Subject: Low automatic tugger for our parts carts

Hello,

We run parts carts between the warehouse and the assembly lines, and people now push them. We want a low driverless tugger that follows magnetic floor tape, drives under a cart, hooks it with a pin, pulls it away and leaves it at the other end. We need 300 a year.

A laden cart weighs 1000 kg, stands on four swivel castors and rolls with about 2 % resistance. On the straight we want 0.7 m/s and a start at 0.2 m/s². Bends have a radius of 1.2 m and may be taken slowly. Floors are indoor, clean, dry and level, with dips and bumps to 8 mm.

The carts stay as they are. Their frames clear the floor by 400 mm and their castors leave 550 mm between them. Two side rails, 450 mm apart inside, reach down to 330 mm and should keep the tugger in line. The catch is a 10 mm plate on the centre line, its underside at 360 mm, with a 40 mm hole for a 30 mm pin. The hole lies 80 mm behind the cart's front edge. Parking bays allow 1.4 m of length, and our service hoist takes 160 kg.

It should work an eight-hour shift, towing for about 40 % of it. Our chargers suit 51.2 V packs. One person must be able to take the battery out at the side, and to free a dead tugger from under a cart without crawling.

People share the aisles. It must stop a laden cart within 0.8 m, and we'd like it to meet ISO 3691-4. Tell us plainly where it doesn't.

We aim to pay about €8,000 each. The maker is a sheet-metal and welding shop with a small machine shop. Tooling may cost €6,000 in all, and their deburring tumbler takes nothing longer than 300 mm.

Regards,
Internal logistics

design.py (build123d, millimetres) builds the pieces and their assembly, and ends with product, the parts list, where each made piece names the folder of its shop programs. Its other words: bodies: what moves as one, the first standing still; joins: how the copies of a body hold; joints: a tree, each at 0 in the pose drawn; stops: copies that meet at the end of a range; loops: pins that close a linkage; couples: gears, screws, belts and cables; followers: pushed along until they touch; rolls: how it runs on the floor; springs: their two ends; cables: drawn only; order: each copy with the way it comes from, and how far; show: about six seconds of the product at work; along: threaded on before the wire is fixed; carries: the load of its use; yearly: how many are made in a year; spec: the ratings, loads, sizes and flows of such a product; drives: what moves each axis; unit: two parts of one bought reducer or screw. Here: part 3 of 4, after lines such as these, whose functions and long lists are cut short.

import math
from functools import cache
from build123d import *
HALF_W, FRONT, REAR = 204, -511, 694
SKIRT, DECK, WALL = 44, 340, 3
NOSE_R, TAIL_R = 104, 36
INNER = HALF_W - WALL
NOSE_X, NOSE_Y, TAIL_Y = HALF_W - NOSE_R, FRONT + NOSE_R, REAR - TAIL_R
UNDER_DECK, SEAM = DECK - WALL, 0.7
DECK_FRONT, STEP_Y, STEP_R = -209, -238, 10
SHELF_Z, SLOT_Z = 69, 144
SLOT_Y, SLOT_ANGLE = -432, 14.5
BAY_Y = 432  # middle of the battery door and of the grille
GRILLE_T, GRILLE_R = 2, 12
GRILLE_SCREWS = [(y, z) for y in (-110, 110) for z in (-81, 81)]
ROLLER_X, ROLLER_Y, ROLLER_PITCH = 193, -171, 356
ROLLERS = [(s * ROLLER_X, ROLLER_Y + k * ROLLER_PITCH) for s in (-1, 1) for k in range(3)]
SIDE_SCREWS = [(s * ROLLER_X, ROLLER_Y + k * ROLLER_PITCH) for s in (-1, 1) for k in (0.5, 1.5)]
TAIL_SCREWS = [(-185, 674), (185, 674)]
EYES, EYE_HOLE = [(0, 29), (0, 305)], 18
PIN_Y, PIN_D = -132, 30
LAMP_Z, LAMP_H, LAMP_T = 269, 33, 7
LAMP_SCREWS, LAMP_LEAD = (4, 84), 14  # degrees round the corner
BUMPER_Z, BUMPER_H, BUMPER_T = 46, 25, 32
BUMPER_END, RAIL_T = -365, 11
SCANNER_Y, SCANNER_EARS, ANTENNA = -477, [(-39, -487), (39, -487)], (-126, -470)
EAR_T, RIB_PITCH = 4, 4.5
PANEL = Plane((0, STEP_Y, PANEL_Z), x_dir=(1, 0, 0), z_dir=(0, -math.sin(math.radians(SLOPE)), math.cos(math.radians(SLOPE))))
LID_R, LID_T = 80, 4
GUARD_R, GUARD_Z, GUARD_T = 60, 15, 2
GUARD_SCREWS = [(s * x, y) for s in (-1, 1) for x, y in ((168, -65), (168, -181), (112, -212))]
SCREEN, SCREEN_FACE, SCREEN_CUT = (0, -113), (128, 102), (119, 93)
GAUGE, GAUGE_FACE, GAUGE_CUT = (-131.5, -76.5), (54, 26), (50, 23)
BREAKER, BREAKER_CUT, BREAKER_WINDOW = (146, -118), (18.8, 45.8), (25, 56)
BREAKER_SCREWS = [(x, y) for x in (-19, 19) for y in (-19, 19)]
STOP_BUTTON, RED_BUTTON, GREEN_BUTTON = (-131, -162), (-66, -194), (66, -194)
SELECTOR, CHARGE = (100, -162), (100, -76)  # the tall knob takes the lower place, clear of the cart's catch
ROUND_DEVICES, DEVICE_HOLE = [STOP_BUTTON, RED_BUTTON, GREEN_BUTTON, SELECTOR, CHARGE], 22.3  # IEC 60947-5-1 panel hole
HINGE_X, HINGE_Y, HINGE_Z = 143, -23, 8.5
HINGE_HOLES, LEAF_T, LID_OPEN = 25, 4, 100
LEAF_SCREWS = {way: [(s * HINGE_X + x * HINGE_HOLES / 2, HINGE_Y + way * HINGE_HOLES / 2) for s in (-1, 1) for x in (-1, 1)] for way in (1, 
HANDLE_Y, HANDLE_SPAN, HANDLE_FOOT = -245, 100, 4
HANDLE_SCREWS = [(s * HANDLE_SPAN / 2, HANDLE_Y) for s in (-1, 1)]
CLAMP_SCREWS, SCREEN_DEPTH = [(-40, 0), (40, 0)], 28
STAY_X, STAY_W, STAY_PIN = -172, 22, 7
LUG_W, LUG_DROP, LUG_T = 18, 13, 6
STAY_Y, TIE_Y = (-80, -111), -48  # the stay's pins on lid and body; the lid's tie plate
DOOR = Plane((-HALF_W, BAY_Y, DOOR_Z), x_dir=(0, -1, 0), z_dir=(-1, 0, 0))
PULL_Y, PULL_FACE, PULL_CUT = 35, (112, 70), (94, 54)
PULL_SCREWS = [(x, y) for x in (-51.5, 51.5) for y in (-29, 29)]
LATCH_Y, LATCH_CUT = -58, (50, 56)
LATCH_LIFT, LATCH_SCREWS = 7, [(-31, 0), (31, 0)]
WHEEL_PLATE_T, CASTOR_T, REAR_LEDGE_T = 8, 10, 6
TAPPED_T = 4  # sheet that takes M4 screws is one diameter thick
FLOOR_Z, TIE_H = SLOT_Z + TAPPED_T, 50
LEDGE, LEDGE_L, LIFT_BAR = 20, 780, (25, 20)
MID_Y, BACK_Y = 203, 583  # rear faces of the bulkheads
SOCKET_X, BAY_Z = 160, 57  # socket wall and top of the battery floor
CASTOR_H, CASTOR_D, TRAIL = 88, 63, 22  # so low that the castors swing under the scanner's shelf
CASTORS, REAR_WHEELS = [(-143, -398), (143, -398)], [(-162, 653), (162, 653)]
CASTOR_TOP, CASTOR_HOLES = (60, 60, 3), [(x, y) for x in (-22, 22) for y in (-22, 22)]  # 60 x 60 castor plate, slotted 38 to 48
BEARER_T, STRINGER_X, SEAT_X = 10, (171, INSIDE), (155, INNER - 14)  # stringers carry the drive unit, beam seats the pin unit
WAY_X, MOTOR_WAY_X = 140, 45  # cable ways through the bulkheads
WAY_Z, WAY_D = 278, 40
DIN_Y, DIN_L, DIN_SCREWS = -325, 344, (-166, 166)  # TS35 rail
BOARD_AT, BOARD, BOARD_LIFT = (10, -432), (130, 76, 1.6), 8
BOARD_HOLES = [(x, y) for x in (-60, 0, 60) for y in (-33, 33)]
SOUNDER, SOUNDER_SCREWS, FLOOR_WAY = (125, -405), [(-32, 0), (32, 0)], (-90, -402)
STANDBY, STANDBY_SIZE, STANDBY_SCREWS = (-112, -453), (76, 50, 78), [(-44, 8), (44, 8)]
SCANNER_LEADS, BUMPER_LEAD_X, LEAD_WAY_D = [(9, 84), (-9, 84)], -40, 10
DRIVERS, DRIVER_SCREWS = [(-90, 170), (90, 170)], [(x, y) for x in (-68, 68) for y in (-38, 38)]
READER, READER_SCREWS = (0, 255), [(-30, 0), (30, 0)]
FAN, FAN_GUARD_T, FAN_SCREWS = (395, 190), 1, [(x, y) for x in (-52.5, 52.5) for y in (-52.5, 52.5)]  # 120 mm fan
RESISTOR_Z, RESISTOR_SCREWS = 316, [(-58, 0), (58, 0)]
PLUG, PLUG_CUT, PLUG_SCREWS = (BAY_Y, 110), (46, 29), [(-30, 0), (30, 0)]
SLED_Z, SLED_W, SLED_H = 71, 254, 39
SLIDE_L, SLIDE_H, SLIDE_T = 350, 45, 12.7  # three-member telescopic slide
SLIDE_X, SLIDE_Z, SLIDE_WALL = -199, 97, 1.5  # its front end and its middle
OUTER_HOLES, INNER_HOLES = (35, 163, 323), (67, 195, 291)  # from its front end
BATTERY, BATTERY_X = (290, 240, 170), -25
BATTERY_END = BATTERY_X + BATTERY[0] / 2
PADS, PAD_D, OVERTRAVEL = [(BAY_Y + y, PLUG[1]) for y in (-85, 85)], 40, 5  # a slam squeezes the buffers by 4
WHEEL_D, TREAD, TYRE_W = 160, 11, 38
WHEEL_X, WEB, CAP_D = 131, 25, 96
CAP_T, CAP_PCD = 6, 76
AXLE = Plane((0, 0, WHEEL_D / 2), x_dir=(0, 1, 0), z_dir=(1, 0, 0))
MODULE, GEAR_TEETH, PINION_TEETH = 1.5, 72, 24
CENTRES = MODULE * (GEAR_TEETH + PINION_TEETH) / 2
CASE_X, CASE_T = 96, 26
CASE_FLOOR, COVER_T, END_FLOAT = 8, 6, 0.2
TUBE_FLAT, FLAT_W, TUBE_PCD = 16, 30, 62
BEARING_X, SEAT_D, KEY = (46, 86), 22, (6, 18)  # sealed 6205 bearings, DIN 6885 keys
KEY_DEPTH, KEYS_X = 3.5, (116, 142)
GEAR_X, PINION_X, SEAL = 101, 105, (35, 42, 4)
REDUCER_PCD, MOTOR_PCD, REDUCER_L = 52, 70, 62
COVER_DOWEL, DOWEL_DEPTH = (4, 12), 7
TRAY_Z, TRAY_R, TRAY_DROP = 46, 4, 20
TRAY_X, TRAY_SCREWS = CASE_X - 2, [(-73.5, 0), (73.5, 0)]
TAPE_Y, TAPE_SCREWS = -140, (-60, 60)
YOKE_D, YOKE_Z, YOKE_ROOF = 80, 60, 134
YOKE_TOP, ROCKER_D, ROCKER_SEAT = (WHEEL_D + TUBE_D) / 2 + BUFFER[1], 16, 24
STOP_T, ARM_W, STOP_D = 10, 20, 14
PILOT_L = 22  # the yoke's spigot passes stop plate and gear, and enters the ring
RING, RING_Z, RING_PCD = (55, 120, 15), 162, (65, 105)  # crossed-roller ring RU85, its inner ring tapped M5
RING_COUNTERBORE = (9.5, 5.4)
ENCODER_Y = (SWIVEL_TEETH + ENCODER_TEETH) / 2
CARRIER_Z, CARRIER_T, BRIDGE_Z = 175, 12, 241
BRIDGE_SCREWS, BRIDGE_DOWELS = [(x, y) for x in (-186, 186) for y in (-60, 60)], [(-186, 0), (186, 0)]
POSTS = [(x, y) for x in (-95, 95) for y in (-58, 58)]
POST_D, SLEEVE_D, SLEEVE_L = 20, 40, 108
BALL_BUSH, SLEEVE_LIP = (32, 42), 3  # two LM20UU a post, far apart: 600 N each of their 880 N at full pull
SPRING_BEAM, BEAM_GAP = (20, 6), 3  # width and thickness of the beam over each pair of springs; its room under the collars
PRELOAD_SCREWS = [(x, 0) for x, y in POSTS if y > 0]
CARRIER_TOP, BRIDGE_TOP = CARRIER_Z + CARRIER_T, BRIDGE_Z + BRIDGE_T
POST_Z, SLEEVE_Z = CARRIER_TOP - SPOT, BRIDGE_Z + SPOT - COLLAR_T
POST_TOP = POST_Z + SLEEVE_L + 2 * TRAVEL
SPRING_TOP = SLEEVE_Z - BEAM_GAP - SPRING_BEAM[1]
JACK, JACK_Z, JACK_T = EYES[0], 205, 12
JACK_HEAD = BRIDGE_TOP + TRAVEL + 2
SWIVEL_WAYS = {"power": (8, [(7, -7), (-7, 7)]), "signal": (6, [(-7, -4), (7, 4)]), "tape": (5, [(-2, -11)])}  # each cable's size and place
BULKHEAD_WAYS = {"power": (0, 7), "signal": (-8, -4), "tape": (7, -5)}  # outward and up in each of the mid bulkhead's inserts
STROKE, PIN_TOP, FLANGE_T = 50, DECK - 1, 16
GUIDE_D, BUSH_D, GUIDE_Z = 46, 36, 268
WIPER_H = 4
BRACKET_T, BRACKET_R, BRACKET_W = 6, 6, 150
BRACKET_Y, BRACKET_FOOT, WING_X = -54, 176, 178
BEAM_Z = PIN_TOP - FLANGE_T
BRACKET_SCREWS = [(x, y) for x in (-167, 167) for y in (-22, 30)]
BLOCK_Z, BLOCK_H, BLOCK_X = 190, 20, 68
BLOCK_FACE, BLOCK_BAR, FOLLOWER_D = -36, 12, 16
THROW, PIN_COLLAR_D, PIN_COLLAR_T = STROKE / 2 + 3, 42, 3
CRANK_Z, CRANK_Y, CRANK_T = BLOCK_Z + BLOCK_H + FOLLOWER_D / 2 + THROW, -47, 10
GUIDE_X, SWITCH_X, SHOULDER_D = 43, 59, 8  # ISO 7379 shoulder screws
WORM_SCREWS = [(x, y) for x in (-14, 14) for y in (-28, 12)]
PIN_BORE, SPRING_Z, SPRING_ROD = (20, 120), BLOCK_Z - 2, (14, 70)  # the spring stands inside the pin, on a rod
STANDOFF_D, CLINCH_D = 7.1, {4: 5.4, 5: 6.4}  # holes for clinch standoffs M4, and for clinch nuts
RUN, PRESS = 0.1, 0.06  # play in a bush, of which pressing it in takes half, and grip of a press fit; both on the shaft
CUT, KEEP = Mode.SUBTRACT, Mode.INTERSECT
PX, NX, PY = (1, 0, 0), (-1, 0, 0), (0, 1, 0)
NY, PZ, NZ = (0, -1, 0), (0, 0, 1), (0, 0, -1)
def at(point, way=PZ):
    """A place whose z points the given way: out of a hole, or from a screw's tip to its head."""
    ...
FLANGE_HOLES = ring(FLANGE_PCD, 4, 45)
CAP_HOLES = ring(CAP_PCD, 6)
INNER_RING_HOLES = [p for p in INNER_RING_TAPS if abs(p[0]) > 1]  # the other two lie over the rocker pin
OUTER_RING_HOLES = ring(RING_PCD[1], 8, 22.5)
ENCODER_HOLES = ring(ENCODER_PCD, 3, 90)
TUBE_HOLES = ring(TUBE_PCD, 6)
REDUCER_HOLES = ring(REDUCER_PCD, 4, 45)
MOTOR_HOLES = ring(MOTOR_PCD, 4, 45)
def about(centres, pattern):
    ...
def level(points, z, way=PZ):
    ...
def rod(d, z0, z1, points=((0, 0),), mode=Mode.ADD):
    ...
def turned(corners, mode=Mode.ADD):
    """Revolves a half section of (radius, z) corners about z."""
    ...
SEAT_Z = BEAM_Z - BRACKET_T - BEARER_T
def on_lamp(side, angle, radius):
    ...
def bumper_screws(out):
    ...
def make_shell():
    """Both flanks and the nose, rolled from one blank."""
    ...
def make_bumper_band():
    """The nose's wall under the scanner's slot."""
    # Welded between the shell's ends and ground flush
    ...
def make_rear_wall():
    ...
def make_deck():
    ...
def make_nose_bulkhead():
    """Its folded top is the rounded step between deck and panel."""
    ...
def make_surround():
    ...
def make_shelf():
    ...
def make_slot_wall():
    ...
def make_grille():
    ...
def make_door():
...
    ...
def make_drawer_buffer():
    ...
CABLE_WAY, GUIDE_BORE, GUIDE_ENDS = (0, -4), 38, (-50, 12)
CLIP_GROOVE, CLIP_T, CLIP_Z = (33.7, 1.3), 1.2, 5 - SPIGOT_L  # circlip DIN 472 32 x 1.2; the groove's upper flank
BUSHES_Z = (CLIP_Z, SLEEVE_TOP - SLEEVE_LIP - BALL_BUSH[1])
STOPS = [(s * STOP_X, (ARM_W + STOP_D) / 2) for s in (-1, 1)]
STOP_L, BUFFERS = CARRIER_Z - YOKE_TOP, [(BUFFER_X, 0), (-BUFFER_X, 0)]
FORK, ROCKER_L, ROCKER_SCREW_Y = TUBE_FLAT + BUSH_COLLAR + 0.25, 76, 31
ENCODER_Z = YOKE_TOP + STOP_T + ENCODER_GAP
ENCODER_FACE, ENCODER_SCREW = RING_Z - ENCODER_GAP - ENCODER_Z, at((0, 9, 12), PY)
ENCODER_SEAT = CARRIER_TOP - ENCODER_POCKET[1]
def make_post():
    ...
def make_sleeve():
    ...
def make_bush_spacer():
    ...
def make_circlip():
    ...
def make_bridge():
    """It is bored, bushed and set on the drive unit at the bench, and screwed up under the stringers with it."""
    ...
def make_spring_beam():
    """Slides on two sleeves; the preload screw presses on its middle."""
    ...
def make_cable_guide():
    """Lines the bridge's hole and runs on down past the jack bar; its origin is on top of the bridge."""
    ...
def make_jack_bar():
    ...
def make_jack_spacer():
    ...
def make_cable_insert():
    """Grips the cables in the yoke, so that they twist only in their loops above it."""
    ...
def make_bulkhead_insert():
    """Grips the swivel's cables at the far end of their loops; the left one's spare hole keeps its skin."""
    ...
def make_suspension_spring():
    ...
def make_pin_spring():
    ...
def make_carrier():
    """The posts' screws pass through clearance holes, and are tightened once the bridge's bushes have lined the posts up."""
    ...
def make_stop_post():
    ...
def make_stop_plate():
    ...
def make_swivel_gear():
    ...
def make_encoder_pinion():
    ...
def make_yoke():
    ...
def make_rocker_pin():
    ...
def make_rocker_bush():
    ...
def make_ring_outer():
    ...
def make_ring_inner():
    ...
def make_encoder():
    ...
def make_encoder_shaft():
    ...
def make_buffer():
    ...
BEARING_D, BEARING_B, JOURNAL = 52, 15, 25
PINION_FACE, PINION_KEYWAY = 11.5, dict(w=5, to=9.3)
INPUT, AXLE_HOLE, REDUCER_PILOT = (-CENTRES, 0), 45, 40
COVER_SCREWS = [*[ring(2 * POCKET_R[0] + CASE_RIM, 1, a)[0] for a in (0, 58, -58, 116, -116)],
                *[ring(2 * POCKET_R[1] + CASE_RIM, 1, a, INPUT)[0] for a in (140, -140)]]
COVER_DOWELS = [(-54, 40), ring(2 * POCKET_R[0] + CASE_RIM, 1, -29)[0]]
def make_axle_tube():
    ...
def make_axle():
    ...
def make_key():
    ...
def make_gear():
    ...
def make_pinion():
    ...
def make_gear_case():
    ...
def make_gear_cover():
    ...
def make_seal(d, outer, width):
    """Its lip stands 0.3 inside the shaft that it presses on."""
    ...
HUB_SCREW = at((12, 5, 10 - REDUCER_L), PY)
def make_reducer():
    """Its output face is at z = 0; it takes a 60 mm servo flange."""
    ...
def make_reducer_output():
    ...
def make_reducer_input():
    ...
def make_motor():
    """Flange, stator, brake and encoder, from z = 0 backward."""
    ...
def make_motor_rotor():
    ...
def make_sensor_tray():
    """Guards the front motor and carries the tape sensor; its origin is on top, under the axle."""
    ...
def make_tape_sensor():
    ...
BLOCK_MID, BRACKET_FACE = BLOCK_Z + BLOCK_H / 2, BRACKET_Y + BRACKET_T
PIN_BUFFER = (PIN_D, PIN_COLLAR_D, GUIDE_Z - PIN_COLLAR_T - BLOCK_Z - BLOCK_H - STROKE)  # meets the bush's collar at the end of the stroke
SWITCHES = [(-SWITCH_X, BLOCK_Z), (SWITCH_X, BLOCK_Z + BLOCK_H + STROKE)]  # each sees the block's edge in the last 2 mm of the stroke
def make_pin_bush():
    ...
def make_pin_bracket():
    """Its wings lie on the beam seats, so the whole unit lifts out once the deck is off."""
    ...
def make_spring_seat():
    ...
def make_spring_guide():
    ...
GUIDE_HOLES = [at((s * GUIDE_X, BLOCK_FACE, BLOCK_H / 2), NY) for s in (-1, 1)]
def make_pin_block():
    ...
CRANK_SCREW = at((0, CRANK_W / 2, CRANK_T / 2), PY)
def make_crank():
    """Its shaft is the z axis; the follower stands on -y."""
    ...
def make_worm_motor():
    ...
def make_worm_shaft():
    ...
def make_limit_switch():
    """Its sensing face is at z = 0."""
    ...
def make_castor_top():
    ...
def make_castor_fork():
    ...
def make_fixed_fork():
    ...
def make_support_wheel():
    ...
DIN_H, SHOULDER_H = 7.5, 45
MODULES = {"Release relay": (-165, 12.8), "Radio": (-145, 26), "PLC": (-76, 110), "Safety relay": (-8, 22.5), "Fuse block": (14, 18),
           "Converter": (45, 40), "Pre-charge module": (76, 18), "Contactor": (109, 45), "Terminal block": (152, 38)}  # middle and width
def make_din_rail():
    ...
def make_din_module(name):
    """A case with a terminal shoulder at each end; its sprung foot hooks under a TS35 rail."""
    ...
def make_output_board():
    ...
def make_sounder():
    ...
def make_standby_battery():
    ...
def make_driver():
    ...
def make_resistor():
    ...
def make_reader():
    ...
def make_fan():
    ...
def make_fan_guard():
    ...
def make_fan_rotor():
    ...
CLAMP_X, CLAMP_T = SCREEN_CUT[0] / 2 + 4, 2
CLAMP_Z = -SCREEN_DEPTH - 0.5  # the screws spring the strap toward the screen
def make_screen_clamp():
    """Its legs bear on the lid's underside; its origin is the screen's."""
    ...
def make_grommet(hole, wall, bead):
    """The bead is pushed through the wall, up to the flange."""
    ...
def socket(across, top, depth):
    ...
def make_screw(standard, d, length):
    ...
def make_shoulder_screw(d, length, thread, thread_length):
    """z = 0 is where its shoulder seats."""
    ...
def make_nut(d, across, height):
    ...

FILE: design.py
def make_clinch_nut(d):
    body = {4: 7.9, 5: 8.7}[d] / 2
    with BuildPart() as p:
        turned([(d / 2, -0.9), (CLINCH_D[d] / 2, -0.9), (CLINCH_D[d] / 2, 0), (body, 0), (body, 2), (d / 2, 2)])
    return p.part


def make_dowel(d, length):
    with BuildPart() as p:
        turned([(0, 0), (d / 2, 0, 0.1 * d), (d / 2, length, 0.1 * d), (0, length)])
    return p.part


def make_board_standoff():
    with BuildPart() as p:
        with BuildSketch():
            RegularPolygon(5.5 / 2, 6, major_radius=False)
        extrude(amount=BOARD_LIFT)
        rod(3, -TAPPED_T, 0)
        rod(3, BOARD_LIFT - 6, BOARD_LIFT, mode=CUT)
    return p.part


def make_roller_screw():
    with BuildPart() as p:
        turned([(0, -25), (4, -25, 0.8), (4, 0), (6.5, 0), (6.5, 2, 0.5), (0, 2)])
        socket(4, 2, 3)
    return p.part


def make_plain_ring(d, outer, height):
    """A washer, a standoff, or one ring of a bearing."""
    with BuildPart() as p:
        rod(outer, 0, height)
        rod(d, 0, height, mode=CUT)
    return p.part


# ================================================================ Places
SIDES = (1, -1)  # left, right
HALVES = [AXLE.location, Rot(0, 0, 180) * AXLE.location]
INPUTS = [h * Pos(*INPUT, CASE_X) for h in HALVES]
MESH = Rot(0, 0, 180 / PINION_TEETH)
PIN_AXIS = Pos(0, PIN_Y, 0)
WORM = Plane((0, PIN_Y + BRACKET_Y, CRANK_Z), x_dir=NX, z_dir=PY).location
CRANK = WORM * Pos(0, 0, CRANK_Y - BRACKET_Y)
FOLLOWER = CRANK * Pos(0, -THROW, CRANK_T)
SOCKET_WALL = Plane.YZ.offset(SOCKET_X + TAPPED_T).location
BATTERY_FACE = Plane.YZ.offset(BATTERY_END).location * Pos(PLUG)
SLIDES = [Plane((SLIDE_X, BAY_Y - s * RUNNER_FACE, SLIDE_Z), x_dir=PX, z_dir=(0, s, 0)).location for s in SIDES]
SLED = Pos(0, BAY_Y, SLED_Z)
TURNED_OVER = [Location(), Rot(0, 180, 0)]
RESISTOR = Plane((0, MID_Y, RESISTOR_Z), x_dir=NX, z_dir=PY).location
DRIVER_PLACES = [Plane((x, MID_Y, z), x_dir=NX, z_dir=PY).location for x, z in DRIVERS]
CASTOR_AXLES = [(x, y + TRAIL, CASTOR_D / 2) for x, y in CASTORS] + [(x, y, CASTOR_D / 2) for x, y in REAR_WHEELS]
BEARING_Z = UNDER_DECK + SPACER_H
BOARD_Z = FLOOR_Z + BOARD_LIFT
TIE = PANEL.location * Plane((0, TIE_Y, -TIE_H), x_dir=PX, z_dir=PY).location
NOSE_WAYS = [at((s * WAY_X, STEP_Y + WALL, WAY_Z), NY) for s in SIDES]
WAYS = [*[at((s * WAY_X, MID_Y, WAY_Z), NY) for s in SIDES], Pos(*FLOOR_WAY, SLOT_Z), TIE]
MOTOR_WAYS = [Plane((s * MOTOR_WAY_X, MID_Y - TAPPED_T * (s < 0), WAY_Z), x_dir=(s, 0, 0), z_dir=(0, -s, 0)).location for s in SIDES]
LUGS = [PANEL.location * Plane((STAY_X, pin.X, pin.Y), x_dir=PY, z_dir=PX).location for pin in STAY_PINS]
STAY = LUGS[0] * Pos(0, 0, LUG_T + 0.5) * Rot(0, 0, math.degrees(math.atan2(STAY_SHUT.Y, STAY_SHUT.X)))
BUMPER_NUTS = [place * Rot(180, 0, 0) for place in bumper_screws(-WALL)]

POST_ENDS = (level(POSTS, CARRIER_Z, NZ), level(POSTS, POST_TOP))
FOOT_WASHER, POST_WASHER = (8.4, 23, 4), (9, 28, 3)
SLEEVES = level(POSTS, SLEEVE_Z)
INSERT_Z = YOKE_TOP + PILOT_L
LEAD_WAYS = [*[at((x, SLOT_Y + WALL, z), NY) for x, z in SCANNER_LEADS], at((BUMPER_LEAD_X, FRONT + WALL, BUMPER_Z), NY)]
PANEL_UP, PANEL_DOWN = tuple(PANEL.z_dir), tuple(-PANEL.z_dir)


def on_panel(point, z=LID_T):
    return PANEL.location * Pos(*point, z)


def across(y):
    """A plate that stands across the body, its rear face at y."""
    return Plane.XZ.offset(-y).location


def within(frames, places):
    return [f * p for f in frames for p in places]


# Screws go in with medium thread-locker, except into plastic; the jack screw has a nylon patch. The gear covers are bedded in liquid gasket.
SCREWS = {
    "Deck screw": ("ISO10642 M3x10", level(SIDE_SCREWS + TAIL_SCREWS, DECK)),
    "Grille screw": ("ISO7045 M3x5", within([GRILLE.location], level(GRILLE_SCREWS, GRILLE_T))),
    "Lamp screw": ("TAPPING 2.5x8", [on_lamp(s, a, NOSE_R - WALL - 0.02) * Rot(180, 0, 0) for s in SIDES for a in LAMP_SCREWS]),
    "Bumper screw": ("ISO7380 M4x8", bumper_screws(RAIL_BACK)),
    "Hinge foot screw": ("ISO10642 M4x8", [on_panel(p, LEAF_T) for p in LEAF_SCREWS[1]]),
    "Hinge leaf screw": ("ISO10642 M4x8", [on_panel(p, LID_T + LEAF_T) for p in LEAF_SCREWS[-1]]),
    "Handle screw": ("ISO10642 M4x8", [on_panel(p, LID_T + HANDLE_FOOT) for p in HANDLE_SCREWS]),
    "Guard screw": ("ISO7045 M4x10", [on_panel(p, GUARD_Z + GUARD_T) for p in GUARD_SCREWS]),
    "Breaker screw": ("ISO4762 M3x8", [on_panel(p) for p in about([BREAKER], BREAKER_SCREWS)]),
    "Clamp screw": ("ISO7045 M4x10", within([on_panel(SCREEN)], level(CLAMP_SCREWS, CLAMP_Z - CLAMP_T, NZ))),
    "Pull screw": ("ISO10642 M3x6", within([DOOR.location * Pos(0, PULL_Y)], level(PULL_SCREWS, 2))),
    "Latch screw": ("ISO7045 M3x5", within([DOOR.location * Pos(0, LATCH_Y)], level(LATCH_SCREWS, -WALL - 2, NZ))),
    "Scanner screw": ("ISO4762 M4x12", level(SCANNER_EARS, SHELF_Z + EAR_T)),
    "Rail screw": ("ISO7045 M4x6", level([(x, DIN_Y) for x in DIN_SCREWS], FLOOR_Z + 1)),
    "Board screw": ("ISO7045 M3x6", level(about([BOARD_AT], BOARD_HOLES), BOARD_Z + BOARD[2])),
    "Sounder screw": ("ISO4762 M4x8", level(about([SOUNDER], SOUNDER_SCREWS), FLOOR_Z + 3)),
    "Standby screw": ("ISO4762 M4x8", level(about([STANDBY], STANDBY_SCREWS), FLOOR_Z + 3)),
    "Driver screw": ("ISO4762 M4x8", within(DRIVER_PLACES, level(DRIVER_SCREWS, 3))),
    "Reader screw": ("ISO4762 M4x10", level(about([READER], READER_SCREWS), BAY_Z)),
    "Fan screw": ("ISO4762 M4x30", within([SOCKET_WALL * Pos(FAN)], level(FAN_SCREWS, 25 + FAN_GUARD_T))),
    "Resistor screw": ("ISO4762 M4x8", within([RESISTOR], level(RESISTOR_SCREWS, 3))),
    "Socket screw": ("ISO4762 M4x10", within([BATTERY_FACE], level(PLUG_SCREWS, 4))),
    "Plug screw": ("ISO4762 M4x8", within([SOCKET_WALL * Pos(PLUG)], level(PLUG_SCREWS, 4))),
    "Drawer buffer screw": ("ISO7380 M8x12", within([SOCKET_WALL], level(PADS, 0))),
    "Runner screw": ("ISO7380 M4x6", within(SLIDES, level([(x, 0) for x in OUTER_HOLES], SLIDE_WALL))),
    "Sled screw": ("ISO7380 M4x8", within(SLIDES, level([(x, 0) for x in INNER_HOLES], SLIDE_T + WALL))),
    "Battery screw": ("ISO4762 M5x8", within([SLED], level(BATTERY_NUTS, 2 * WALL))),
    "Castor screw": ("ISO4762 M6x12", level(about(CASTORS + REAR_WHEELS, CASTOR_HOLES), CASTOR_H - CASTOR_TOP[2], NZ)),
    "Bridge screw": ("ISO4762 M8x25", level(BRIDGE_SCREWS, BRIDGE_Z, NZ)),
    "Foot screw": ("ISO4762 M8x30", [p * Pos(0, 0, FOOT_WASHER[2]) for p in POST_ENDS[0]]),
    "Post screw": ("ISO7380 M8x20", [p * Pos(0, 0, POST_WASHER[2]) for p in POST_ENDS[1]]),
    "Preload screw": ("ISO4762 M8x30", level(PRELOAD_SCREWS, SPRING_TOP + SPRING_BEAM[1] + 30)),
    "Stop screw": ("ISO4762 M6x50", level(STOPS, JACK_Z + JACK_T)),
    "Jack screw": ("ISO4762 M10x60", level([JACK], JACK_HEAD)),
    "Outer ring screw": ("ISO4762 M5x16", level(OUTER_RING_HOLES, RING_Z + RING_COUNTERBORE[1], NZ)),
    "Inner ring screw": ("ISO4762 M5x40", level(INNER_RING_HOLES, YOKE_ROOF, NZ)),
    "Buffer screw": ("ISO10642 M6x16", level(BUFFERS, YOKE_TOP + STOP_T)),
    "Encoder screw": ("ISO10642 M3x8", level(about([(0, ENCODER_Y)], ENCODER_HOLES), CARRIER_Z, NZ)),
    "Encoder set screw": ("ISO4026 M3x6", [Pos(0, ENCODER_Y - 0.5, ENCODER_Z) * ENCODER_SCREW]),
    "Rocker set screw": ("ISO4026 M6x10", [at((0, ROCKER_SCREW_Y, (WHEEL_D - ROCKER_D + RUN) / 2 - 10), NZ)]),
    "Tube screw": ("ISO10642 M5x16", within(HALVES, level(TUBE_HOLES, CASE_X + CASE_FLOOR))),
    "Reducer screw": ("ISO10642 M5x16", within(INPUTS, level(REDUCER_HOLES, CASE_FLOOR))),
    "Motor screw": ("ISO4762 M4x16", within(INPUTS, level(MOTOR_HOLES, -REDUCER_L - 7, NZ))),
    "Hub screw": ("ISO4762 M4x12", within(INPUTS, [HUB_SCREW])),
    "Cover screw": ("ISO7380 M4x12", within(HALVES, level(COVER_SCREWS, CASE_X + CASE_T + COVER_T))),
    "Pinion screw": ("ISO7380 M5x12", within(INPUTS, [Pos(0, 0, PINION_X - CASE_X + PINION_FACE + 2)])),
    "Cap screw": ("ISO4762 M5x12", within(HALVES, level(CAP_HOLES, WHEEL_X + WEB + CAP_T))),
    "Axle screw": ("ISO10642 M8x20", within(HALVES, [Pos(0, 0, WHEEL_X + WEB + CAP_T)])),
    "Tray screw": ("ISO7380 M6x10", level(TRAY_SCREWS, TRAY_Z - WALL, NZ)),
    "Tape screw": ("ISO7380 M4x10", level([(x, TAPE_Y) for x in TAPE_SCREWS], TRAY_Z)),
    "Flange screw": ("ISO7380 M6x20", within([PIN_AXIS], level(FLANGE_HOLES, PIN_TOP - FLANGE_COUNTERBORE[1]))),
    "Bracket screw": ("ISO4762 M6x16", within([PIN_AXIS], level(BRACKET_SCREWS, BEAM_Z))),
    "Spring guide screw": ("ISO10642 M6x12", [at((0, PIN_Y, SPRING_Z - BRACKET_T), NZ)]),
    "Worm screw": ("ISO10642 M4x12", within([WORM], level(WORM_SCREWS, BRACKET_T))),
    "Follower screw": ("ISO4762 M5x16", [FOLLOWER * Pos(0, 0, 6)]),
    "Pin set screw": ("ISO4026 M8x8", [at((0, PIN_Y + PIN_R + 8, BLOCK_MID), PY)]),
    "Crank set screw": ("ISO4026 M5x6", [CRANK * CRANK_SCREW * Pos(0, 0, -1)]),
}


def screws(name):
    standard, size = SCREWS[name][0].split()
    screw = make_screw(standard, *map(float, size.lstrip("M").split("x")))
    return [place * screw for place in SCREWS[name][1]]


def each(places, piece):
    return [place * piece for place in places]


if __name__ == "__main__":
    assembly = Compound(children=[
        Pos() * make_shell(),  # Shell-1
        Pos() * make_bumper_band(),  # Bumper band-1
        Pos(0, 0, SKIRT) * make_rear_wall(),  # Rear wall-1
        Pos() * make_nose_bulkhead(),  # Nose bulkhead-1
        PANEL.location * make_surround(),  # Surround-1
        Pos(0, 0, SHELF_Z - WALL) * make_shelf(),  # Shelf-1
        across(SLOT_Y + WALL) * make_slot_wall(),  # Slot wall-1
        Pos(0, 0, SLOT_Z) * make_nose_floor(),  # Nose floor-1
        Pos(0, 0, CASTOR_H) * make_castor_plate(),  # Castor plate-1
        Pos(0, 0, CASTOR_H) * make_wheel_plate(),  # Wheel plate-1
        *each(within([Pos(0, 0, BRIDGE_TOP + BEARER_T / 2)], TURNED_OVER), make_stringer()),  # Stringer
        *each(level(BRIDGE_DOWELS, BRIDGE_TOP + BEARER_T, NZ), make_dowel(6, 20)),  # Bridge dowel
        across(MID_Y) * make_mid_bulkhead(),  # Mid bulkhead-1
        across(BACK_Y) * make_rear_bulkhead(),  # Rear bulkhead-1
        Pos(0, 0, BAY_Z - WALL) * make_battery_floor(),  # Battery floor-1
        Plane.YZ.offset(SOCKET_X).location * make_socket_wall(),  # Socket wall-1
        *each([Pos(s * (INNER - LEDGE / 2), ROLLER_Y + ROLLER_PITCH, UNDER_DECK) * Rot(0, 0, 90 - 90 * s) for s in SIDES], make_ledge()),  # Ledge
        Pos(0, 0, UNDER_DECK - REAR_LEDGE_T) * make_rear_ledge(),  # Rear ledge-1
        *each(within([Pos(0, 0, SEAT_Z + BEARER_T / 2)], TURNED_OVER), make_beam_seat()),  # Beam seat
        *each(level(EYES, UNDER_DECK), make_lift_bar()),  # Lift bar
        TIE * make_tie_plate(),  # Tie plate-1
        *each(LUGS, make_stay_lug()),  # Stay lug
        Pos(0, 0, UNDER_DECK) * make_deck(),  # Deck-1
        GRILLE.location * make_grille(),  # Grille-1
        *each(level(ROLLERS, DECK + 1), make_roller()),  # Guide roller
        *each(level(ROLLERS, UNDER_DECK), make_roller_spacer()),  # Roller spacer
        *each(level(ROLLERS, BEARING_Z), make_plain_ring(8, 12.5, 7)),  # Roller bearing inner
        *each(level(ROLLERS, BEARING_Z), make_plain_ring(12.7, 22, 7)),  # Roller bearing outer
        Pos(NOSE_X, NOSE_Y, LAMP_Z) * make_left_lens(),  # Left lens-1
        Pos(-NOSE_X, NOSE_Y, LAMP_Z) * make_right_lens(),  # Right lens-1
        Pos(NOSE_X, NOSE_Y, LAMP_Z) * make_left_led_strip(),  # Left LED strip-1
        Pos(-NOSE_X, NOSE_Y, LAMP_Z) * make_right_led_strip(),  # Right LED strip-1
        Pos(0, 0, BUMPER_Z) * make_bumper_rail(),  # Bumper rail-1
        Pos(0, 0, BUMPER_Z) * make_safety_edge(),  # Safety edge-1
        *each([Plane((s * HALF_W, BUMPER_END, BUMPER_Z), x_dir=(s, 0, 0), z_dir=NY).location for s in SIDES], make_bumper_cap()),  # Bumper cap
        *each(BUMPER_NUTS, make_clinch_nut(4)),  # Bumper nut
        Pos(0, SCANNER_Y, SHELF_Z) * make_scanner(),  # Laser scanner-1
        *each(level(SCANNER_EARS, SHELF_Z - WALL, NZ), make_nut(4, 7, 3.2)),  # Scanner nut
        Pos(*ANTENNA, SHELF_Z) * make_antenna(),  # Antenna-1
        at((*ANTENNA, SHELF_Z - WALL), NZ) * make_nut(12, 18, 6),  # Antenna nut-1
        PANEL.location * make_lid(),  # Lid-1
        STAY * make_lid_stay(),  # Lid stay-1
        *each(within(LUGS, [Pos(0, 0, LUG_T)]), make_shoulder_screw(STAY_PIN, WALL + 1, 5, LUG_T)),  # Stay screw
        on_panel((0, 0), GUARD_Z) * make_guard(),  # Guard-1
        *each([on_panel(p, 0) for p in GUARD_SCREWS], make_plain_ring(4, STANDOFF_D, GUARD_Z)),  # Guard standoff
        *each([on_panel((s * HINGE_X, HINGE_Y), HINGE_Z) for s in SIDES], make_hinge_foot()),  # Hinge foot
        *each([on_panel((s * HINGE_X, HINGE_Y), HINGE_Z) for s in SIDES], make_hinge_leaf()),  # Hinge leaf
        on_panel((0, HANDLE_Y)) * make_bow_handle(),  # Bow handle-1
        on_panel(SCREEN) * make_screen(),  # Touch screen-1
        on_panel(SCREEN) * make_screen_glass(),  # Screen glass-1
        on_panel(SCREEN) * make_screen_clamp(),  # Screen clamp-1
        on_panel(GAUGE) * make_gauge(),  # Battery gauge-1
        on_panel(BREAKER) * make_breaker(),  # Breaker-1
        on_panel(BREAKER) * make_breaker_toggle(),  # Breaker toggle-1
        on_panel(STOP_BUTTON) * make_button(),  # Emergency stop-1
        on_panel(STOP_BUTTON) * make_stop_head(),  # Mushroom head-1
        on_panel(RED_BUTTON) * make_button(),  # Halt button-1
        on_panel(RED_BUTTON) * make_button_cap(),  # Red cap-1
        on_panel(GREEN_BUTTON) * make_button(),  # Start button-1
        on_panel(GREEN_BUTTON) * make_button_cap(),  # Green cap-1
        on_panel(SELECTOR) * make_button(),  # Selector switch-1
        on_panel(SELECTOR) * make_selector_knob(),  # Selector knob-1
        on_panel(CHARGE) * make_charge_socket(),  # Charging socket-1
        on_panel(CHARGE) * make_charge_insert(),  # Socket insert-1
        *each([on_panel(p, -4) for p in ROUND_DEVICES], make_ring_nut()),  # Ring nut
        DOOR.location * make_door(),  # Battery door-1
        DOOR.location * Pos(0, PULL_Y) * make_pull_dish(),  # Pull dish-1
        DOOR.location * Pos(0, PULL_Y) * make_pull_bail(),  # Pull bail-1
        DOOR.location * Pos(0, LATCH_Y) * make_latch_case(),  # Latch case-1
        DOOR.location * Pos(0, LATCH_Y) * make_latch_slide(),  # Latch slide-1
        SLED * make_sled(),  # Sled-1
        *each(within([SLED], level(BATTERY_NUTS, 0, NZ)), make_clinch_nut(5)),  # Battery nut
        *each([across(y) for y in RUNNERS_Y], make_runner()),  # Runner
        *each(SLIDES, make_slide_outer()),  # Slide outer
        *each(SLIDES, make_slide_middle()),  # Slide middle
        *each(SLIDES, make_slide_inner()),  # Slide inner
        Pos(BATTERY_X, BAY_Y, SLED_Z + WALL) * make_battery(),  # Battery-1
        SOCKET_WALL * Pos(PLUG) * make_drawer_plug(),  # Drawer plug-1
        *each(within([SOCKET_WALL], level(PADS, -TAPPED_T)), make_drawer_buffer()),  # Drawer buffer
        BATTERY_FACE * make_drawer_socket(),  # Drawer socket-1
        Pos(0, 0, BRIDGE_Z) * make_bridge(),  # Bridge-1
        Pos(0, 0, CARRIER_Z) * make_carrier(),  # Carrier-1
        *each(level(POSTS, POST_Z), make_post()),  # Post
        *each(SLEEVES, make_sleeve()),  # Sleeve
        *each(within(SLEEVES, [Pos(0, 0, z) for z in BUSHES_Z]), make_plain_ring(POST_D + 0.06, *BALL_BUSH)),  # Ball bush
        *each(within(SLEEVES, [Pos(0, 0, CLIP_Z + BALL_BUSH[1])]), make_bush_spacer()),  # Bush spacer
        *each(within(SLEEVES, [Pos(0, 0, CLIP_Z)]), make_circlip()),  # Circlip
        *each(level(POSTS, POST_Z), make_suspension_spring()),  # Suspension spring
        *each(level(PRELOAD_SCREWS, SPRING_TOP), make_spring_beam()),  # Spring beam
        *each(level(PRELOAD_SCREWS, BRIDGE_TOP), make_nut(8, 13, 6.8)),  # Preload nut
        Pos(*CABLE_WAY, BRIDGE_TOP) * make_cable_guide(),  # Cable guide-1
        *each(POST_ENDS[0], make_plain_ring(*FOOT_WASHER)),  # Foot washer
        *each(POST_ENDS[1], make_plain_ring(*POST_WASHER)),  # Post washer
        *each(level(STOPS, YOKE_TOP), make_stop_post()),  # Stop post
        *each(level(STOPS, CARRIER_TOP), make_jack_spacer()),  # Jack spacer
        Pos(0, 0, JACK_Z) * make_jack_bar(),  # Jack bar-1
        Pos(0, 0, RING_Z) * make_ring_outer(),  # Slewing ring outer-1
        Pos(0, 0, RING_Z) * make_ring_inner(),  # Slewing ring inner-1
        Pos(0, ENCODER_Y, ENCODER_SEAT) * make_encoder(),  # Swivel encoder-1
        Pos(0, ENCODER_Y, ENCODER_SEAT) * make_encoder_shaft(),  # Encoder shaft-1
        Pos(0, ENCODER_Y, ENCODER_Z) * make_encoder_pinion(),  # Encoder pinion-1
        Pos(0, 0, YOKE_TOP + STOP_T) * make_swivel_gear(),  # Swivel gear-1
        Pos(0, 0, YOKE_TOP) * make_stop_plate(),  # Stop plate-1
        Pos(0, 0, YOKE_Z) * make_yoke(),  # Yoke-1
        Pos(0, 0, INSERT_Z) * make_cable_insert(),  # Cable insert-1
        *each(level(BUFFERS, YOKE_TOP), make_buffer()),  # Buffer
        at((0, -ROCKER_L / 2, WHEEL_D / 2), PY) * make_rocker_pin(),  # Rocker pin-1
        *each([at((0, s * TUBE_FLAT, WHEEL_D / 2), (0, s, 0)) for s in SIDES], make_rocker_bush()),  # Rocker bush
        AXLE.location * make_axle_tube(),  # Axle tube-1
        *each(within(HALVES, [Pos(0, 0, x) for x in BEARING_X]), make_plain_ring(JOURNAL, 33.6, BEARING_B)),  # Axle bearing inner
        *each(within(HALVES, [Pos(0, 0, x) for x in BEARING_X]), make_plain_ring(33.8, BEARING_D, BEARING_B)),  # Axle bearing outer
        *each(within(HALVES, [Pos(0, 0, BEARING_X[0])]), make_axle()),  # Axle
        *each(within(HALVES, [Pos(SEAT_D / 2 - KEY_DEPTH, 0, x) for x in KEYS_X]), make_key()),  # Key
        *each(within(HALVES, [Pos(0, 0, CASE_X)]), make_gear_case()),  # Gear case
        *each(within(HALVES, [Pos(0, 0, CASE_X + CASE_T)]), make_gear_cover()),  # Gear cover
        *each(within(HALVES, level(COVER_DOWELS, CASE_X + CASE_T - DOWEL_DEPTH)), make_dowel(*COVER_DOWEL)),  # Cover dowel
        *each(within(HALVES, [Pos(0, 0, CASE_X + CASE_T + COVER_T - SEAL[2])]), make_seal(*SEAL)),  # Lip seal
        *each(within(HALVES, [Pos(0, 0, GEAR_X)]), make_gear()),  # Axle gear
        *each(within(INPUTS, [Pos(0, 0, PINION_X - CASE_X) * MESH]), make_pinion()),  # Pinion
        *each(within(INPUTS, [Pos(0, 0, PINION_X - CASE_X + PINION_FACE)]), make_plain_ring(5.5, 18, 2)),  # Pinion washer
        *each(INPUTS, make_reducer()),  # Reducer
        *each(within(INPUTS, [MESH]), make_reducer_output()),  # Reducer output
        *each(INPUTS, make_reducer_input()),  # Reducer input
        *each(within(INPUTS, [Pos(0, 0, -REDUCER_L)]), make_motor()),  # Drive motor
        *each(within(INPUTS, [Pos(0, 0, -REDUCER_L)]), make_motor_rotor()),  # Motor rotor
        *each(within(HALVES, [Pos(0, 0, WHEEL_X)]), make_wheel()),  # Drive wheel
        *each(within(HALVES, [Pos(0, 0, WHEEL_X + TYRE_Z)]), make_tyre()),  # Tyre
        *each(within(HALVES, [Pos(0, 0, WHEEL_X + WEB)]), make_hub_cap()),  # Hub cap
        Pos(0, 0, TRAY_Z) * make_sensor_tray(),  # Sensor tray-1
        Pos(0, TAPE_Y, TRAY_Z - WALL) * make_tape_sensor(),  # Tape sensor-1
        PIN_AXIS * make_pin_bracket(),  # Pin bracket-1
        Pos(0, PIN_Y, GUIDE_Z) * make_pin_flange(),  # Pin flange-1
        Pos(0, PIN_Y, GUIDE_Z) * make_pin_bush(),  # Pin bush-1
        Pos(0, PIN_Y, PIN_TOP - WIPER_H) * make_seal(PIN_D, BUSH_D, WIPER_H),  # Wiper-1
        Pos(0, PIN_Y, BLOCK_Z) * make_tow_pin(),  # Tow pin-1
        Pos(0, PIN_Y, BLOCK_Z) * make_pin_block(),  # Pin block-1
        Pos(0, PIN_Y, BLOCK_Z + BLOCK_H) * make_plain_ring(*PIN_BUFFER),  # Pin buffer-1
        *each(within([Pos(0, PIN_Y, BLOCK_Z)], GUIDE_HOLES), make_shoulder_screw(SHOULDER_D, 20, 6, 11)),  # Guide screw
        Pos(0, PIN_Y, SPRING_Z - BRACKET_T) * make_spring_seat(),  # Spring seat-1
        Pos(0, PIN_Y, SPRING_Z) * make_spring_guide(),  # Spring guide-1
        Pos(0, PIN_Y, SPRING_Z) * make_pin_spring(),  # Pin spring-1
        WORM * make_worm_motor(),  # Pin motor-1
        WORM * make_worm_shaft(),  # Pin motor shaft-1
        CRANK * make_crank(),  # Crank-1
        FOLLOWER * make_plain_ring(5.1, 8, 1),  # Follower washer-1
        FOLLOWER * Pos(0, 0, 1) * make_plain_ring(5, 8.5, 5),  # Follower bearing inner-1
        FOLLOWER * Pos(0, 0, 1) * make_plain_ring(8.7, FOLLOWER_D, 5),  # Follower bearing outer-1
        *each([at((x, PIN_Y + BLOCK_FACE - 1.5, z), NY) for x, z in SWITCHES], make_limit_switch()),  # Limit switch
        *each([at((x, PIN_Y + BRACKET_Y, z), NY) for x, z in SWITCHES], make_nut(8, 13, 4)),  # Switch nut
        *each(level(CASTORS, CASTOR_H), make_castor_top()),  # Castor top
        *each(level(CASTORS, CASTOR_H), make_castor_fork()),  # Castor fork

        *each([at(p, PX) for p in CASTOR_AXLES[:2]], make_support_wheel()),  # Castor wheel
        *each(level(REAR_WHEELS, CASTOR_H), make_fixed_fork()),  # Rear fork
        *each([at(p, PX) for p in CASTOR_AXLES[2:]], make_support_wheel()),  # Rear wheel
        Pos(0, DIN_Y, FLOOR_Z) * make_din_rail(),  # DIN rail-1
        Pos(MODULES["Release relay"][0], DIN_Y, FLOOR_Z) * make_din_module("Release relay"),  # Release relay-1
        Pos(MODULES["Radio"][0], DIN_Y, FLOOR_Z) * make_din_module("Radio"),  # Radio-1
        Pos(MODULES["PLC"][0], DIN_Y, FLOOR_Z) * make_din_module("PLC"),  # PLC-1
        Pos(MODULES["Safety relay"][0], DIN_Y, FLOOR_Z) * make_din_module("Safety relay"),  # Safety relay-1
        Pos(MODULES["Converter"][0], DIN_Y, FLOOR_Z) * make_din_module("Converter"),  # Converter-1
        Pos(MODULES["Fuse block"][0], DIN_Y, FLOOR_Z) * make_din_module("Fuse block"),  # Fuse block-1
        Pos(MODULES["Pre-charge module"][0], DIN_Y, FLOOR_Z) * make_din_module("Pre-charge module"),  # Pre-charge module-1
        Pos(MODULES["Contactor"][0], DIN_Y, FLOOR_Z) * make_din_module("Contactor"),  # Contactor-1
        Pos(MODULES["Terminal block"][0], DIN_Y, FLOOR_Z) * make_din_module("Terminal block"),  # Terminal block-1
        Pos(*BOARD_AT, BOARD_Z) * make_output_board(),  # Output board-1
        *each(level(about([BOARD_AT], BOARD_HOLES), FLOOR_Z), make_board_standoff()),  # Board standoff
        Pos(*SOUNDER, FLOOR_Z) * make_sounder(),  # Sounder-1
        Pos(*STANDBY, FLOOR_Z) * make_standby_battery(),  # Standby battery-1
        *each(DRIVER_PLACES, make_driver()),  # Servo driver
        RESISTOR * make_resistor(),  # Braking resistor-1
        Pos(*READER, BAY_Z - WALL) * make_reader(),  # Tag reader-1
        SOCKET_WALL * Pos(FAN) * make_fan(),  # Fan-1
        SOCKET_WALL * Pos(FAN) * make_fan_rotor(),  # Fan rotor-1
        SOCKET_WALL * Pos(*FAN, 25) * make_fan_guard(),  # Fan guard-1
        *each(WAYS, make_grommet(WAY_D, TAPPED_T, 1.5)),  # Grommet
        *each(NOSE_WAYS, make_grommet(WAY_D, WALL, 1.5)),  # Nose grommet
        *each(MOTOR_WAYS, make_bulkhead_insert()),  # Bulkhead insert
        *each(LEAD_WAYS, make_grommet(LEAD_WAY_D, WALL, 0.4)),  # Small grommet
        *screws("Deck screw"),  # Deck screw
        *each(level(ROLLERS, BEARING_Z + 7), make_roller_screw()),  # Roller screw
        *screws("Grille screw"),  # Grille screw
        *screws("Lamp screw"),  # Lamp screw
        *screws("Bumper screw"),  # Bumper screw
        *screws("Hinge foot screw"),  # Hinge foot screw
        *screws("Hinge leaf screw"),  # Hinge leaf screw
        *screws("Handle screw"),  # Handle screw
        *screws("Guard screw"),  # Guard screw
        *screws("Breaker screw"),  # Breaker screw
        *screws("Clamp screw"),  # Clamp screw
        *screws("Pull screw"),  # Pull screw
        *screws("Latch screw"),  # Latch screw
        *screws("Scanner screw"),  # Scanner screw
        *screws("Rail screw"),  # Rail screw
        *screws("Board screw"),  # Board screw
        *screws("Sounder screw"),  # Sounder screw
        *screws("Standby screw"),  # Standby screw
        *screws("Driver screw"),  # Driver screw
        *screws("Reader screw"),  # Reader screw
        *screws("Fan screw"),  # Fan screw
        *screws("Resistor screw"),  # Resistor screw
        *screws("Socket screw"),  # Socket screw
        *screws("Plug screw"),  # Plug screw
        *screws("Drawer buffer screw"),  # Drawer buffer screw
        *screws("Runner screw"),  # Runner screw
        *screws("Sled screw"),  # Sled screw
        *screws("Battery screw"),  # Battery screw
        *screws("Castor screw"),  # Castor screw
        *screws("Bridge screw"),  # Bridge screw
        *screws("Foot screw"),  # Foot screw
        *screws("Post screw"),  # Post screw
        *screws("Preload screw"),  # Preload screw
        *screws("Stop screw"),  # Stop screw
        *screws("Jack screw"),  # Jack screw
        *screws("Outer ring screw"),  # Outer ring screw
        *screws("Inner ring screw"),  # Inner ring screw
        *screws("Buffer screw"),  # Buffer screw
        *screws("Encoder screw"),  # Encoder screw
        *screws("Encoder set screw"),  # Encoder set screw
        *screws("Rocker set screw"),  # Rocker set screw
        *screws("Tube screw"),  # Tube screw
        *screws("Reducer screw"),  # Reducer screw
        *screws("Motor screw"),  # Motor screw
        *screws("Hub screw"),  # Hub screw
        *screws("Cover screw"),  # Cover screw
        *screws("Pinion screw"),  # Pinion screw
        *screws("Cap screw"),  # Cap screw
        *screws("Axle screw"),  # Axle screw
        *screws("Tray screw"),  # Tray screw
        *screws("Tape screw"),  # Tape screw
        *screws("Flange screw"),  # Flange screw
        *screws("Bracket screw"),  # Bracket screw
        *screws("Spring guide screw"),  # Spring guide screw
        *screws("Worm screw"),  # Worm screw
        *screws("Follower screw"),  # Follower screw
        *screws("Pin set screw"),  # Pin set screw
        *screws("Crank set screw"),  # Crank set screw
    ])


# ================================================================ Wiring
def lead(d, colour, *route):
    """A cable along straight runs with round corners; a name in the route says which body carries the points after it."""
    points = []
    for item in route:
        if isinstance(item, str):
            body = item
        else:
            points.append((body, PANEL.from_local_coords(item) if body == "lid" else Vector(item)))
    ways = [(b - a).normalized() for (_, a), (_, b) in zip(points, points[1:])]
    through = [(*points[0], ways[0])]
    for (body, point), before, after in zip(points[1:], ways, ways[1:]):
        reach = 3.1 * d * math.tan(math.radians(before.get_angle(after)) / 2)
        through += [(body, point - before * reach, before), (body, point + after * reach, after)] if reach > 0.1 else [(body, point, after)]
    through.append((*points[-1], ways[-1]))
    return {"d": d, "finish": colour + " rubber",
            "through": [[body, [round(v, 2) for v in point], [round(v, 4) for v in way]] for body, point, way in through]}


def terminal(name, x, end, rise=0):
    """On a rail module's rear (1) or front (-1) shoulder, or above it."""
    return (MODULES[name][0] + x, DIN_Y + 36 * end, FLOOR_Z + SHOULDER_H + rise)


PLUGS = {"supply": (46, 27), "PLC": (16, 28), "fan": (-30, 28), "pin motor": (-46, 28), "right lamp": (-44, -28), "sounder": (20, -28),
         "left lamp": (44, -28), "stop loop": (-55, 12)}  # on the output board


def header(name, rise=0):
    return (BOARD_AT[0] + PLUGS[name][0], BOARD_AT[1] + PLUGS[name][1], BOARD_Z + BOARD[2] + rise)


def jumper(d, colour, a, b, z):
    return lead(d, colour, "frame", a, (*a[:2], z), (*b[:2], z), b)


def aft(start, lane):
    """From a rear terminal up to its lane through the nose bulkhead."""
    return ["frame", start, (*start[:2], lane[1]), (lane[0], STEP_Y - 10, lane[1])]


# Each cable's loop in front of the mid bulkhead, on the left: the y at which it rises to the insert, the x and y at which it hangs
# from its arch, the height of its foot and of the arch, and the x at which the arch passes the rear sleeve
LOOPS = {"power": (172, (116, 158), 210, 290, 56), "signal": (158, (84, 140), 200, 300, 44), "tape": (180, (104, 184), 222, 306, 30)}


def swivel_loop(name, k, place):
    """Through the bulkhead's insert, round a hanging loop, over an arch clear of the bridge, and straight down the cable guide to the yoke."""
    s, (y, far, foot, arch, lane) = SIDES[k], LOOPS[name]
    x, z = s * (MOTOR_WAY_X + BULKHEAD_WAYS[name][0]), WAY_Z + BULKHEAD_WAYS[name][1]
    return [(x, DRIVER_Y, z), (x, y, z), (x, y, foot), (s * far[0], far[1], foot), (s * far[0], far[1], arch), (s * lane, 96, arch),
            (s * lane, 24, arch), (*place, arch), "swivel", (*place, INSERT_Z + 3)]


def motor_leads(k):
    """Power with brake, and feedback: from the driver through the swivel to the motor."""
    s = SIDES[k]
    power, signal = (SWIVEL_WAYS[name][1][k] for name in ("power", "signal"))
    loops = swivel_loop("power", k, power), swivel_loop("signal", k, signal)
    return [lead(SWIVEL_WAYS["power"][0], "orange", "frame", (*loops[0][0][:2], DRIVER_TOP), *loops[0],
                 "rocker", (*power, 121), (s * 64, -s * 25, 121), (s * 64, -s * CENTRES, 121), (-s * 6, -s * CENTRES, 121)),
            lead(SWIVEL_WAYS["signal"][0], "green", "frame", (*loops[1][0][:2], DRIVER_TOP), *loops[1],
                 "rocker", (*signal, 121), (-s * 78, -s * 30, 121), (-s * 78, -s * (CENTRES - 9), 121))]


def lamp_lead(s, name):
    end, inside = (tuple(on_lamp(s, LAMP_LEAD, r).position) for r in (NOSE_R, NOSE_R - 40))
    return lead(3.5, "black", "frame", header(name), header(name, 85), inside, end)


def from_below(d, dx, dy, route, name, x):
    """Up through the nose floor's grommet to a front terminal."""
    way = (FLOOR_WAY[0] + dx, FLOOR_WAY[1] + dy)
    return lead(d, "black", "frame", *route, (*way, route[-1][2]), (*way, 228 + dy), terminal(name, x, -1, 36 + dy), terminal(name, x, -1))


def off_lid(d, colour, route, slot, riser, end):
    """Through the lid's tie plate, down into a loop that lets the lid open, and up the riser to a rear terminal."""
    x, z, low, top = slot[0], slot[1] - TIE_H, FLOOR_Z + 30, end[2] + 4.5 * d
    return lead(d, colour, "lid", *route, (x, TIE_Y - 22, z), (x, TIE_Y, z), (1.3 * x, TIE_Y + 28 + 0.6 * slot[1], z),
                "frame", (3 * x, riser[1], low), (*riser, low), (*riser, top), (*end[:2], top), end)


DEVICE_END, DRIVER_Y = LID_T - 40, MID_Y + 35
DRIVER_TOP, DRIVER_FOOT = DRIVERS[0][1] + 58, DRIVERS[0][1] - 58
SWITCH_END = PIN_Y + BLOCK_FACE - 34.5
TAPE_WAY = SWIVEL_WAYS["tape"][1][0]
# A cable holds all cores of its line, out and back, unless it is called a single core. Those through the swivel are rated for torsion, touch
# only the acetal guide, and have over 0.5 m free between the yoke's insert and the bulkhead's: under 180 degrees a metre at full lock.
# Rail 51.2 V, from the battery (30 Ah, 40 A fuse) by drawer socket and plug, terminal block and 32 A breaker; 23 A rated, 43 A for 2 s;
# 2 x 6 mm2 (12 across), or single cores of 6 mm2 to the breaker and the contactor:
#   contactor > both servo drivers (10 A rated, wired for 20 A peak) > orange cable to each motor and its brake, green cable from its encoder;
#     the pre-charge module fills the drivers through 47 ohm before it lets the contactor close; the braking resistor takes a halt's 345 J;
#     the drivers hold their joint pull to 480 N, and to 335 N in a bend: a slope of up to 2 % slows the start, and spins no tyre even in a dip;
#   by fuses in the terminal block: converter (6 A, 2 x 0.75 mm2) and battery gauge (1 A), both after the breaker;
#     charging socket (20 A, single cores of 2.5 mm2), before it.
# Rail 24 V, from the converter (10 A, 2 x 1.5 mm2), about 5 A, by the fuse block:
#   safety relay (3 A): stop button, safety edge and the scanner's stop field on its inputs, start button and the contactor's mirror contact in its
#     reset loop. Any of them opens all contacts at once, with no ramp: the board's stop loop, which feeds the pin motor; pre-charge and contactor
#     coil; and the yellow cable to the left driver and its yellow jumper to the right one, which carry both drivers' STO and both brakes' supply
#     (0.3 A each). The brakes bite within 40 ms, and the skidding tyres stop the laden train at 0.65 m/s2.
#     The yellow cable also brings both drivers the scanner's "warning field clear". Without it, as when the scanner is dirty, dead or switched to
#     its docking field, they creep at 0.1 m/s, from which the train stops in 12 mm of the edge's 21. With it they may run 0.78 m/s: the 2 m warning
#     field slows them at 0.4 m/s2, and the 0.9 m stop field covers a 575 mm stop;
#   PLC (2 A): screen, halt, start and selector, radio with its antenna, both limit switches, swivel encoder, tape sensor, tag reader, the
#     drivers' bus (grey), and the scanner's second lead, by which it picks the fields for open floor, bend or docking;
#   output board (4 A), switched by the PLC: pin motor (1.6 A), lamps (0.2 A each), sounder (0.4 A), fan (0.2 A). The stop loop's plug has
#     four ways and the pin motor's three, so neither fits another header.
# Rail 25.6 V, from the standby battery (1.5 Ah, 5 A fuse, kept charged from the fuse block), 3.5 A at most; it frees a dead vehicle under its cart:
#   the selector, turned to "release", opens the safety relay's loop, so that the motors get no torque, and by its red lead pulls in the release
#   relay. This puts the standby battery on both brakes (yellow, by the safety relay's terminals) and on the fuse block (blue). The selector also
#   bridges the board's stop loop, the PLC lowers the pin, and the vehicle is pushed clear by hand; one charge keeps the brakes open for 45 minutes.
CABLES = [
    lead(12, "red", "frame", (180, PLUG[0] + 22.7, PLUG[1]), (180, 500, PLUG[1]), (180, 500, 286), (180, 350, 286), (145, 255, 284),
         (145, DIN_Y + 36, 284), terminal("Terminal block", -7, 1)),
    lead(12, "red", "frame", terminal("Contactor", 12, 1), terminal("Contactor", 12, 1, 16), (133, DIN_Y + 36, 271), (133, DRIVER_Y, 271),
         (133, DRIVER_Y, DRIVER_TOP)),
    jumper(12, "red", (75, DRIVER_Y, DRIVER_FOOT), (-75, DRIVER_Y, DRIVER_FOOT), 72),
    jumper(6, "grey", (40, DRIVER_Y, DRIVER_FOOT), (-40, DRIVER_Y, DRIVER_FOOT), 92),
    jumper(6, "yellow", (52, DRIVER_Y, DRIVER_FOOT), (-52, DRIVER_Y, DRIVER_FOOT), 84),
    lead(6, "red", "frame", (80, DRIVER_Y, DRIVER_TOP), (80, DRIVER_Y, RESISTOR_Z), (51, MID_Y + 14, RESISTOR_Z)),
    *motor_leads(0), *motor_leads(1),
    *[jumper(5.5, "red", terminal("Terminal block", -12, end), terminal("Contactor", -12, end), 214) for end in (-0.85, -1.1)],
    jumper(6, "red", terminal("Terminal block", 8, -1), terminal("Converter", 14, -1), 228),
    jumper(4, "red", terminal("Pre-charge module", 4, 1.15), terminal("Contactor", -3, 1.15), 208),
    jumper(4, "blue", terminal("Pre-charge module", -4, 0.8), terminal("Contactor", -10, 0.8), 208),
    jumper(5, "yellow", terminal("Safety relay", 7, 0.8), terminal("Pre-charge module", -5, 1), 231),
    jumper(7, "blue", terminal("Converter", 14, 0.85), terminal("Fuse block", 0, 0.85), 217),
    jumper(4, "blue", terminal("Fuse block", -4, 1.15), terminal("PLC", 52, 1.15), 208),
    jumper(3, "grey", terminal("Safety relay", -3, 0.8), terminal("PLC", 45, 0.8), 204),
    jumper(3.5, "blue", terminal("Fuse block", 6, -0.8), terminal("Safety relay", 6, -0.8), 206),
    jumper(6, "blue", terminal("Fuse block", 2, -1.12), header("supply"), 214),
    jumper(5, "grey", terminal("PLC", 50, -1.12), header("PLC"), 210),
    lead(5, "yellow", "frame", terminal("Safety relay", 6, -1.12), terminal("Safety relay", 6, -1.12, 25), (-6, header("stop loop")[1], 218),
         header("stop loop", 60), header("stop loop")),
    lead(6, "yellow", "frame", terminal("Safety relay", 1, 1), terminal("Safety relay", 1, 1, 54), (147, -274, 247), (147, -244, 268),
         (147, DRIVER_Y, 268), (145, DRIVER_Y, DRIVER_TOP)),
    jumper(5, "red", (STANDBY[0] - 25, STANDBY[1] + 10, FLOOR_Z + STANDBY_SIZE[2]), terminal("Release relay", 0, -1.12), 243),
    jumper(5, "blue", terminal("Release relay", 3, -0.8), terminal("Fuse block", -5, -1), 237),
    jumper(4, "yellow", terminal("Release relay", 3, 0.78), terminal("Safety relay", 2, 0.78), 229),
    jumper(4, "grey", terminal("Radio", 8, -1), terminal("PLC", -34, -1), 210),
    jumper(3.5, "black", header("sounder"), (*SOUNDER, FLOOR_Z + 28), 196),
    lamp_lead(1, "left lamp"), lamp_lead(-1, "right lamp"),
    from_below(5, 8, -6, [(9, SCANNER_Y + 30, SCANNER_LEADS[0][1]), (9, -408, SCANNER_LEADS[0][1]), (-20, -408, 124)], "Safety relay", -8),
    from_below(5, -6, 5, [(-9, SCANNER_Y + 30, SCANNER_LEADS[1][1]), (-9, -397, SCANNER_LEADS[1][1]), (-50, -397, 100)], "PLC", -10),
    from_below(4, 4, 6, [(BUMPER_LEAD_X, FRONT - 6, BUMPER_Z), (BUMPER_LEAD_X, -455, BUMPER_Z), (24, -420, 52), (24, -392, 132)], "Safety relay", -1),
    from_below(3, -8, -8, [(*ANTENNA, SHELF_Z - 10), (*ANTENNA, 46), (-70, -450, 52), (-24, -413, 58), (-24, -413, 108)], "Radio", -4),
    lead(3.5, "black", *aft(terminal("PLC", -48, 1), (-146, 267)), (-146, -220, 267), (-SWITCH_X, -220, SWITCHES[0][1]),
         (-SWITCH_X, SWITCH_END, SWITCHES[0][1])),
    lead(5, "black", *aft(terminal("PLC", -41, 1), (-151, 276)), (-151, 150, 273), (-151, 223, 273),
         *swivel_loop("tape", 1, TAPE_WAY), "rocker", (*TAPE_WAY, 128), (-52, -22, 128), (-42, TAPE_Y, 128), (-42, TAPE_Y, TRAY_Z - WALL)),
    lead(5, "black", *aft(terminal("PLC", -34, 1), (-141, 279)), (-141, 90, 279), (-141, 135, 312), (0, 140, 312), "carrier", (0, 140, 203),
         (0, ENCODER_Y + 19, 203)),
    lead(3.5, "black", *aft(terminal("PLC", -27, 1), (-130, 277)), (-130, -220, 277), (SWITCH_X, -220, 290), (SWITCH_X, -220, SWITCHES[1][1]),
         (SWITCH_X, SWITCH_END, SWITCHES[1][1])),
    lead(6, "grey", *aft(terminal("PLC", -20, 1), (-148, 286)), (-148, DRIVER_Y, 286), (-144, DRIVER_Y, DRIVER_TOP)),
    lead(4, "black", *aft(terminal("PLC", -13, 1), (-139, 291)), (-139, 60, 291), (-135, 100, 279), (-139, 190, 291), (-139, 267, 294), (0, 267, 262),
         (0, 267, BAY_Z - WALL)),
    lead(5, "black", "frame", header("pin motor"), header("pin motor", 84), (-138, -310, 246), (-136, -246, 268), (-136, -208, 268), (-110, -208, 162),
         (-15.3, -205, 162)),
    lead(4, "black", "frame", header("fan"), header("fan", 90), (-78, -284, 250), (-78, -280, 285), (-131, STEP_Y - 8, 285), (-129, 280, 285),
         (170, 300, 272), (170, FAN[0], 272), (170, FAN[0], FAN[1] + 60)),
    lead(4, "black", "lid", (*RED_BUTTON, DEVICE_END), (*RED_BUTTON, -52), (62, GREEN_BUTTON[1], -52), (62, GREEN_BUTTON[1], DEVICE_END)),
    lead(4, "black", "lid", (69, GREEN_BUTTON[1], DEVICE_END), (69, GREEN_BUTTON[1], -52), (97, -165, -52), (97, -165, DEVICE_END)),
    off_lid(5, "yellow", [(*STOP_BUTTON, DEVICE_END), (*STOP_BUTTON, -56), (-8, -92, -56)], (-8, -7), (-54, -270), terminal("Safety relay", -7, 1)),
    off_lid(5, "grey", [(-4, -83, -SCREEN_DEPTH - 4)], (-4, 0), (-84, -247), terminal("PLC", 14, 1)),
    off_lid(5, "grey", [(102, -159, DEVICE_END), (102, -159, -56), (60, -76, -42)], (2, 10), (-69, -258), terminal("PLC", 24, 1)),
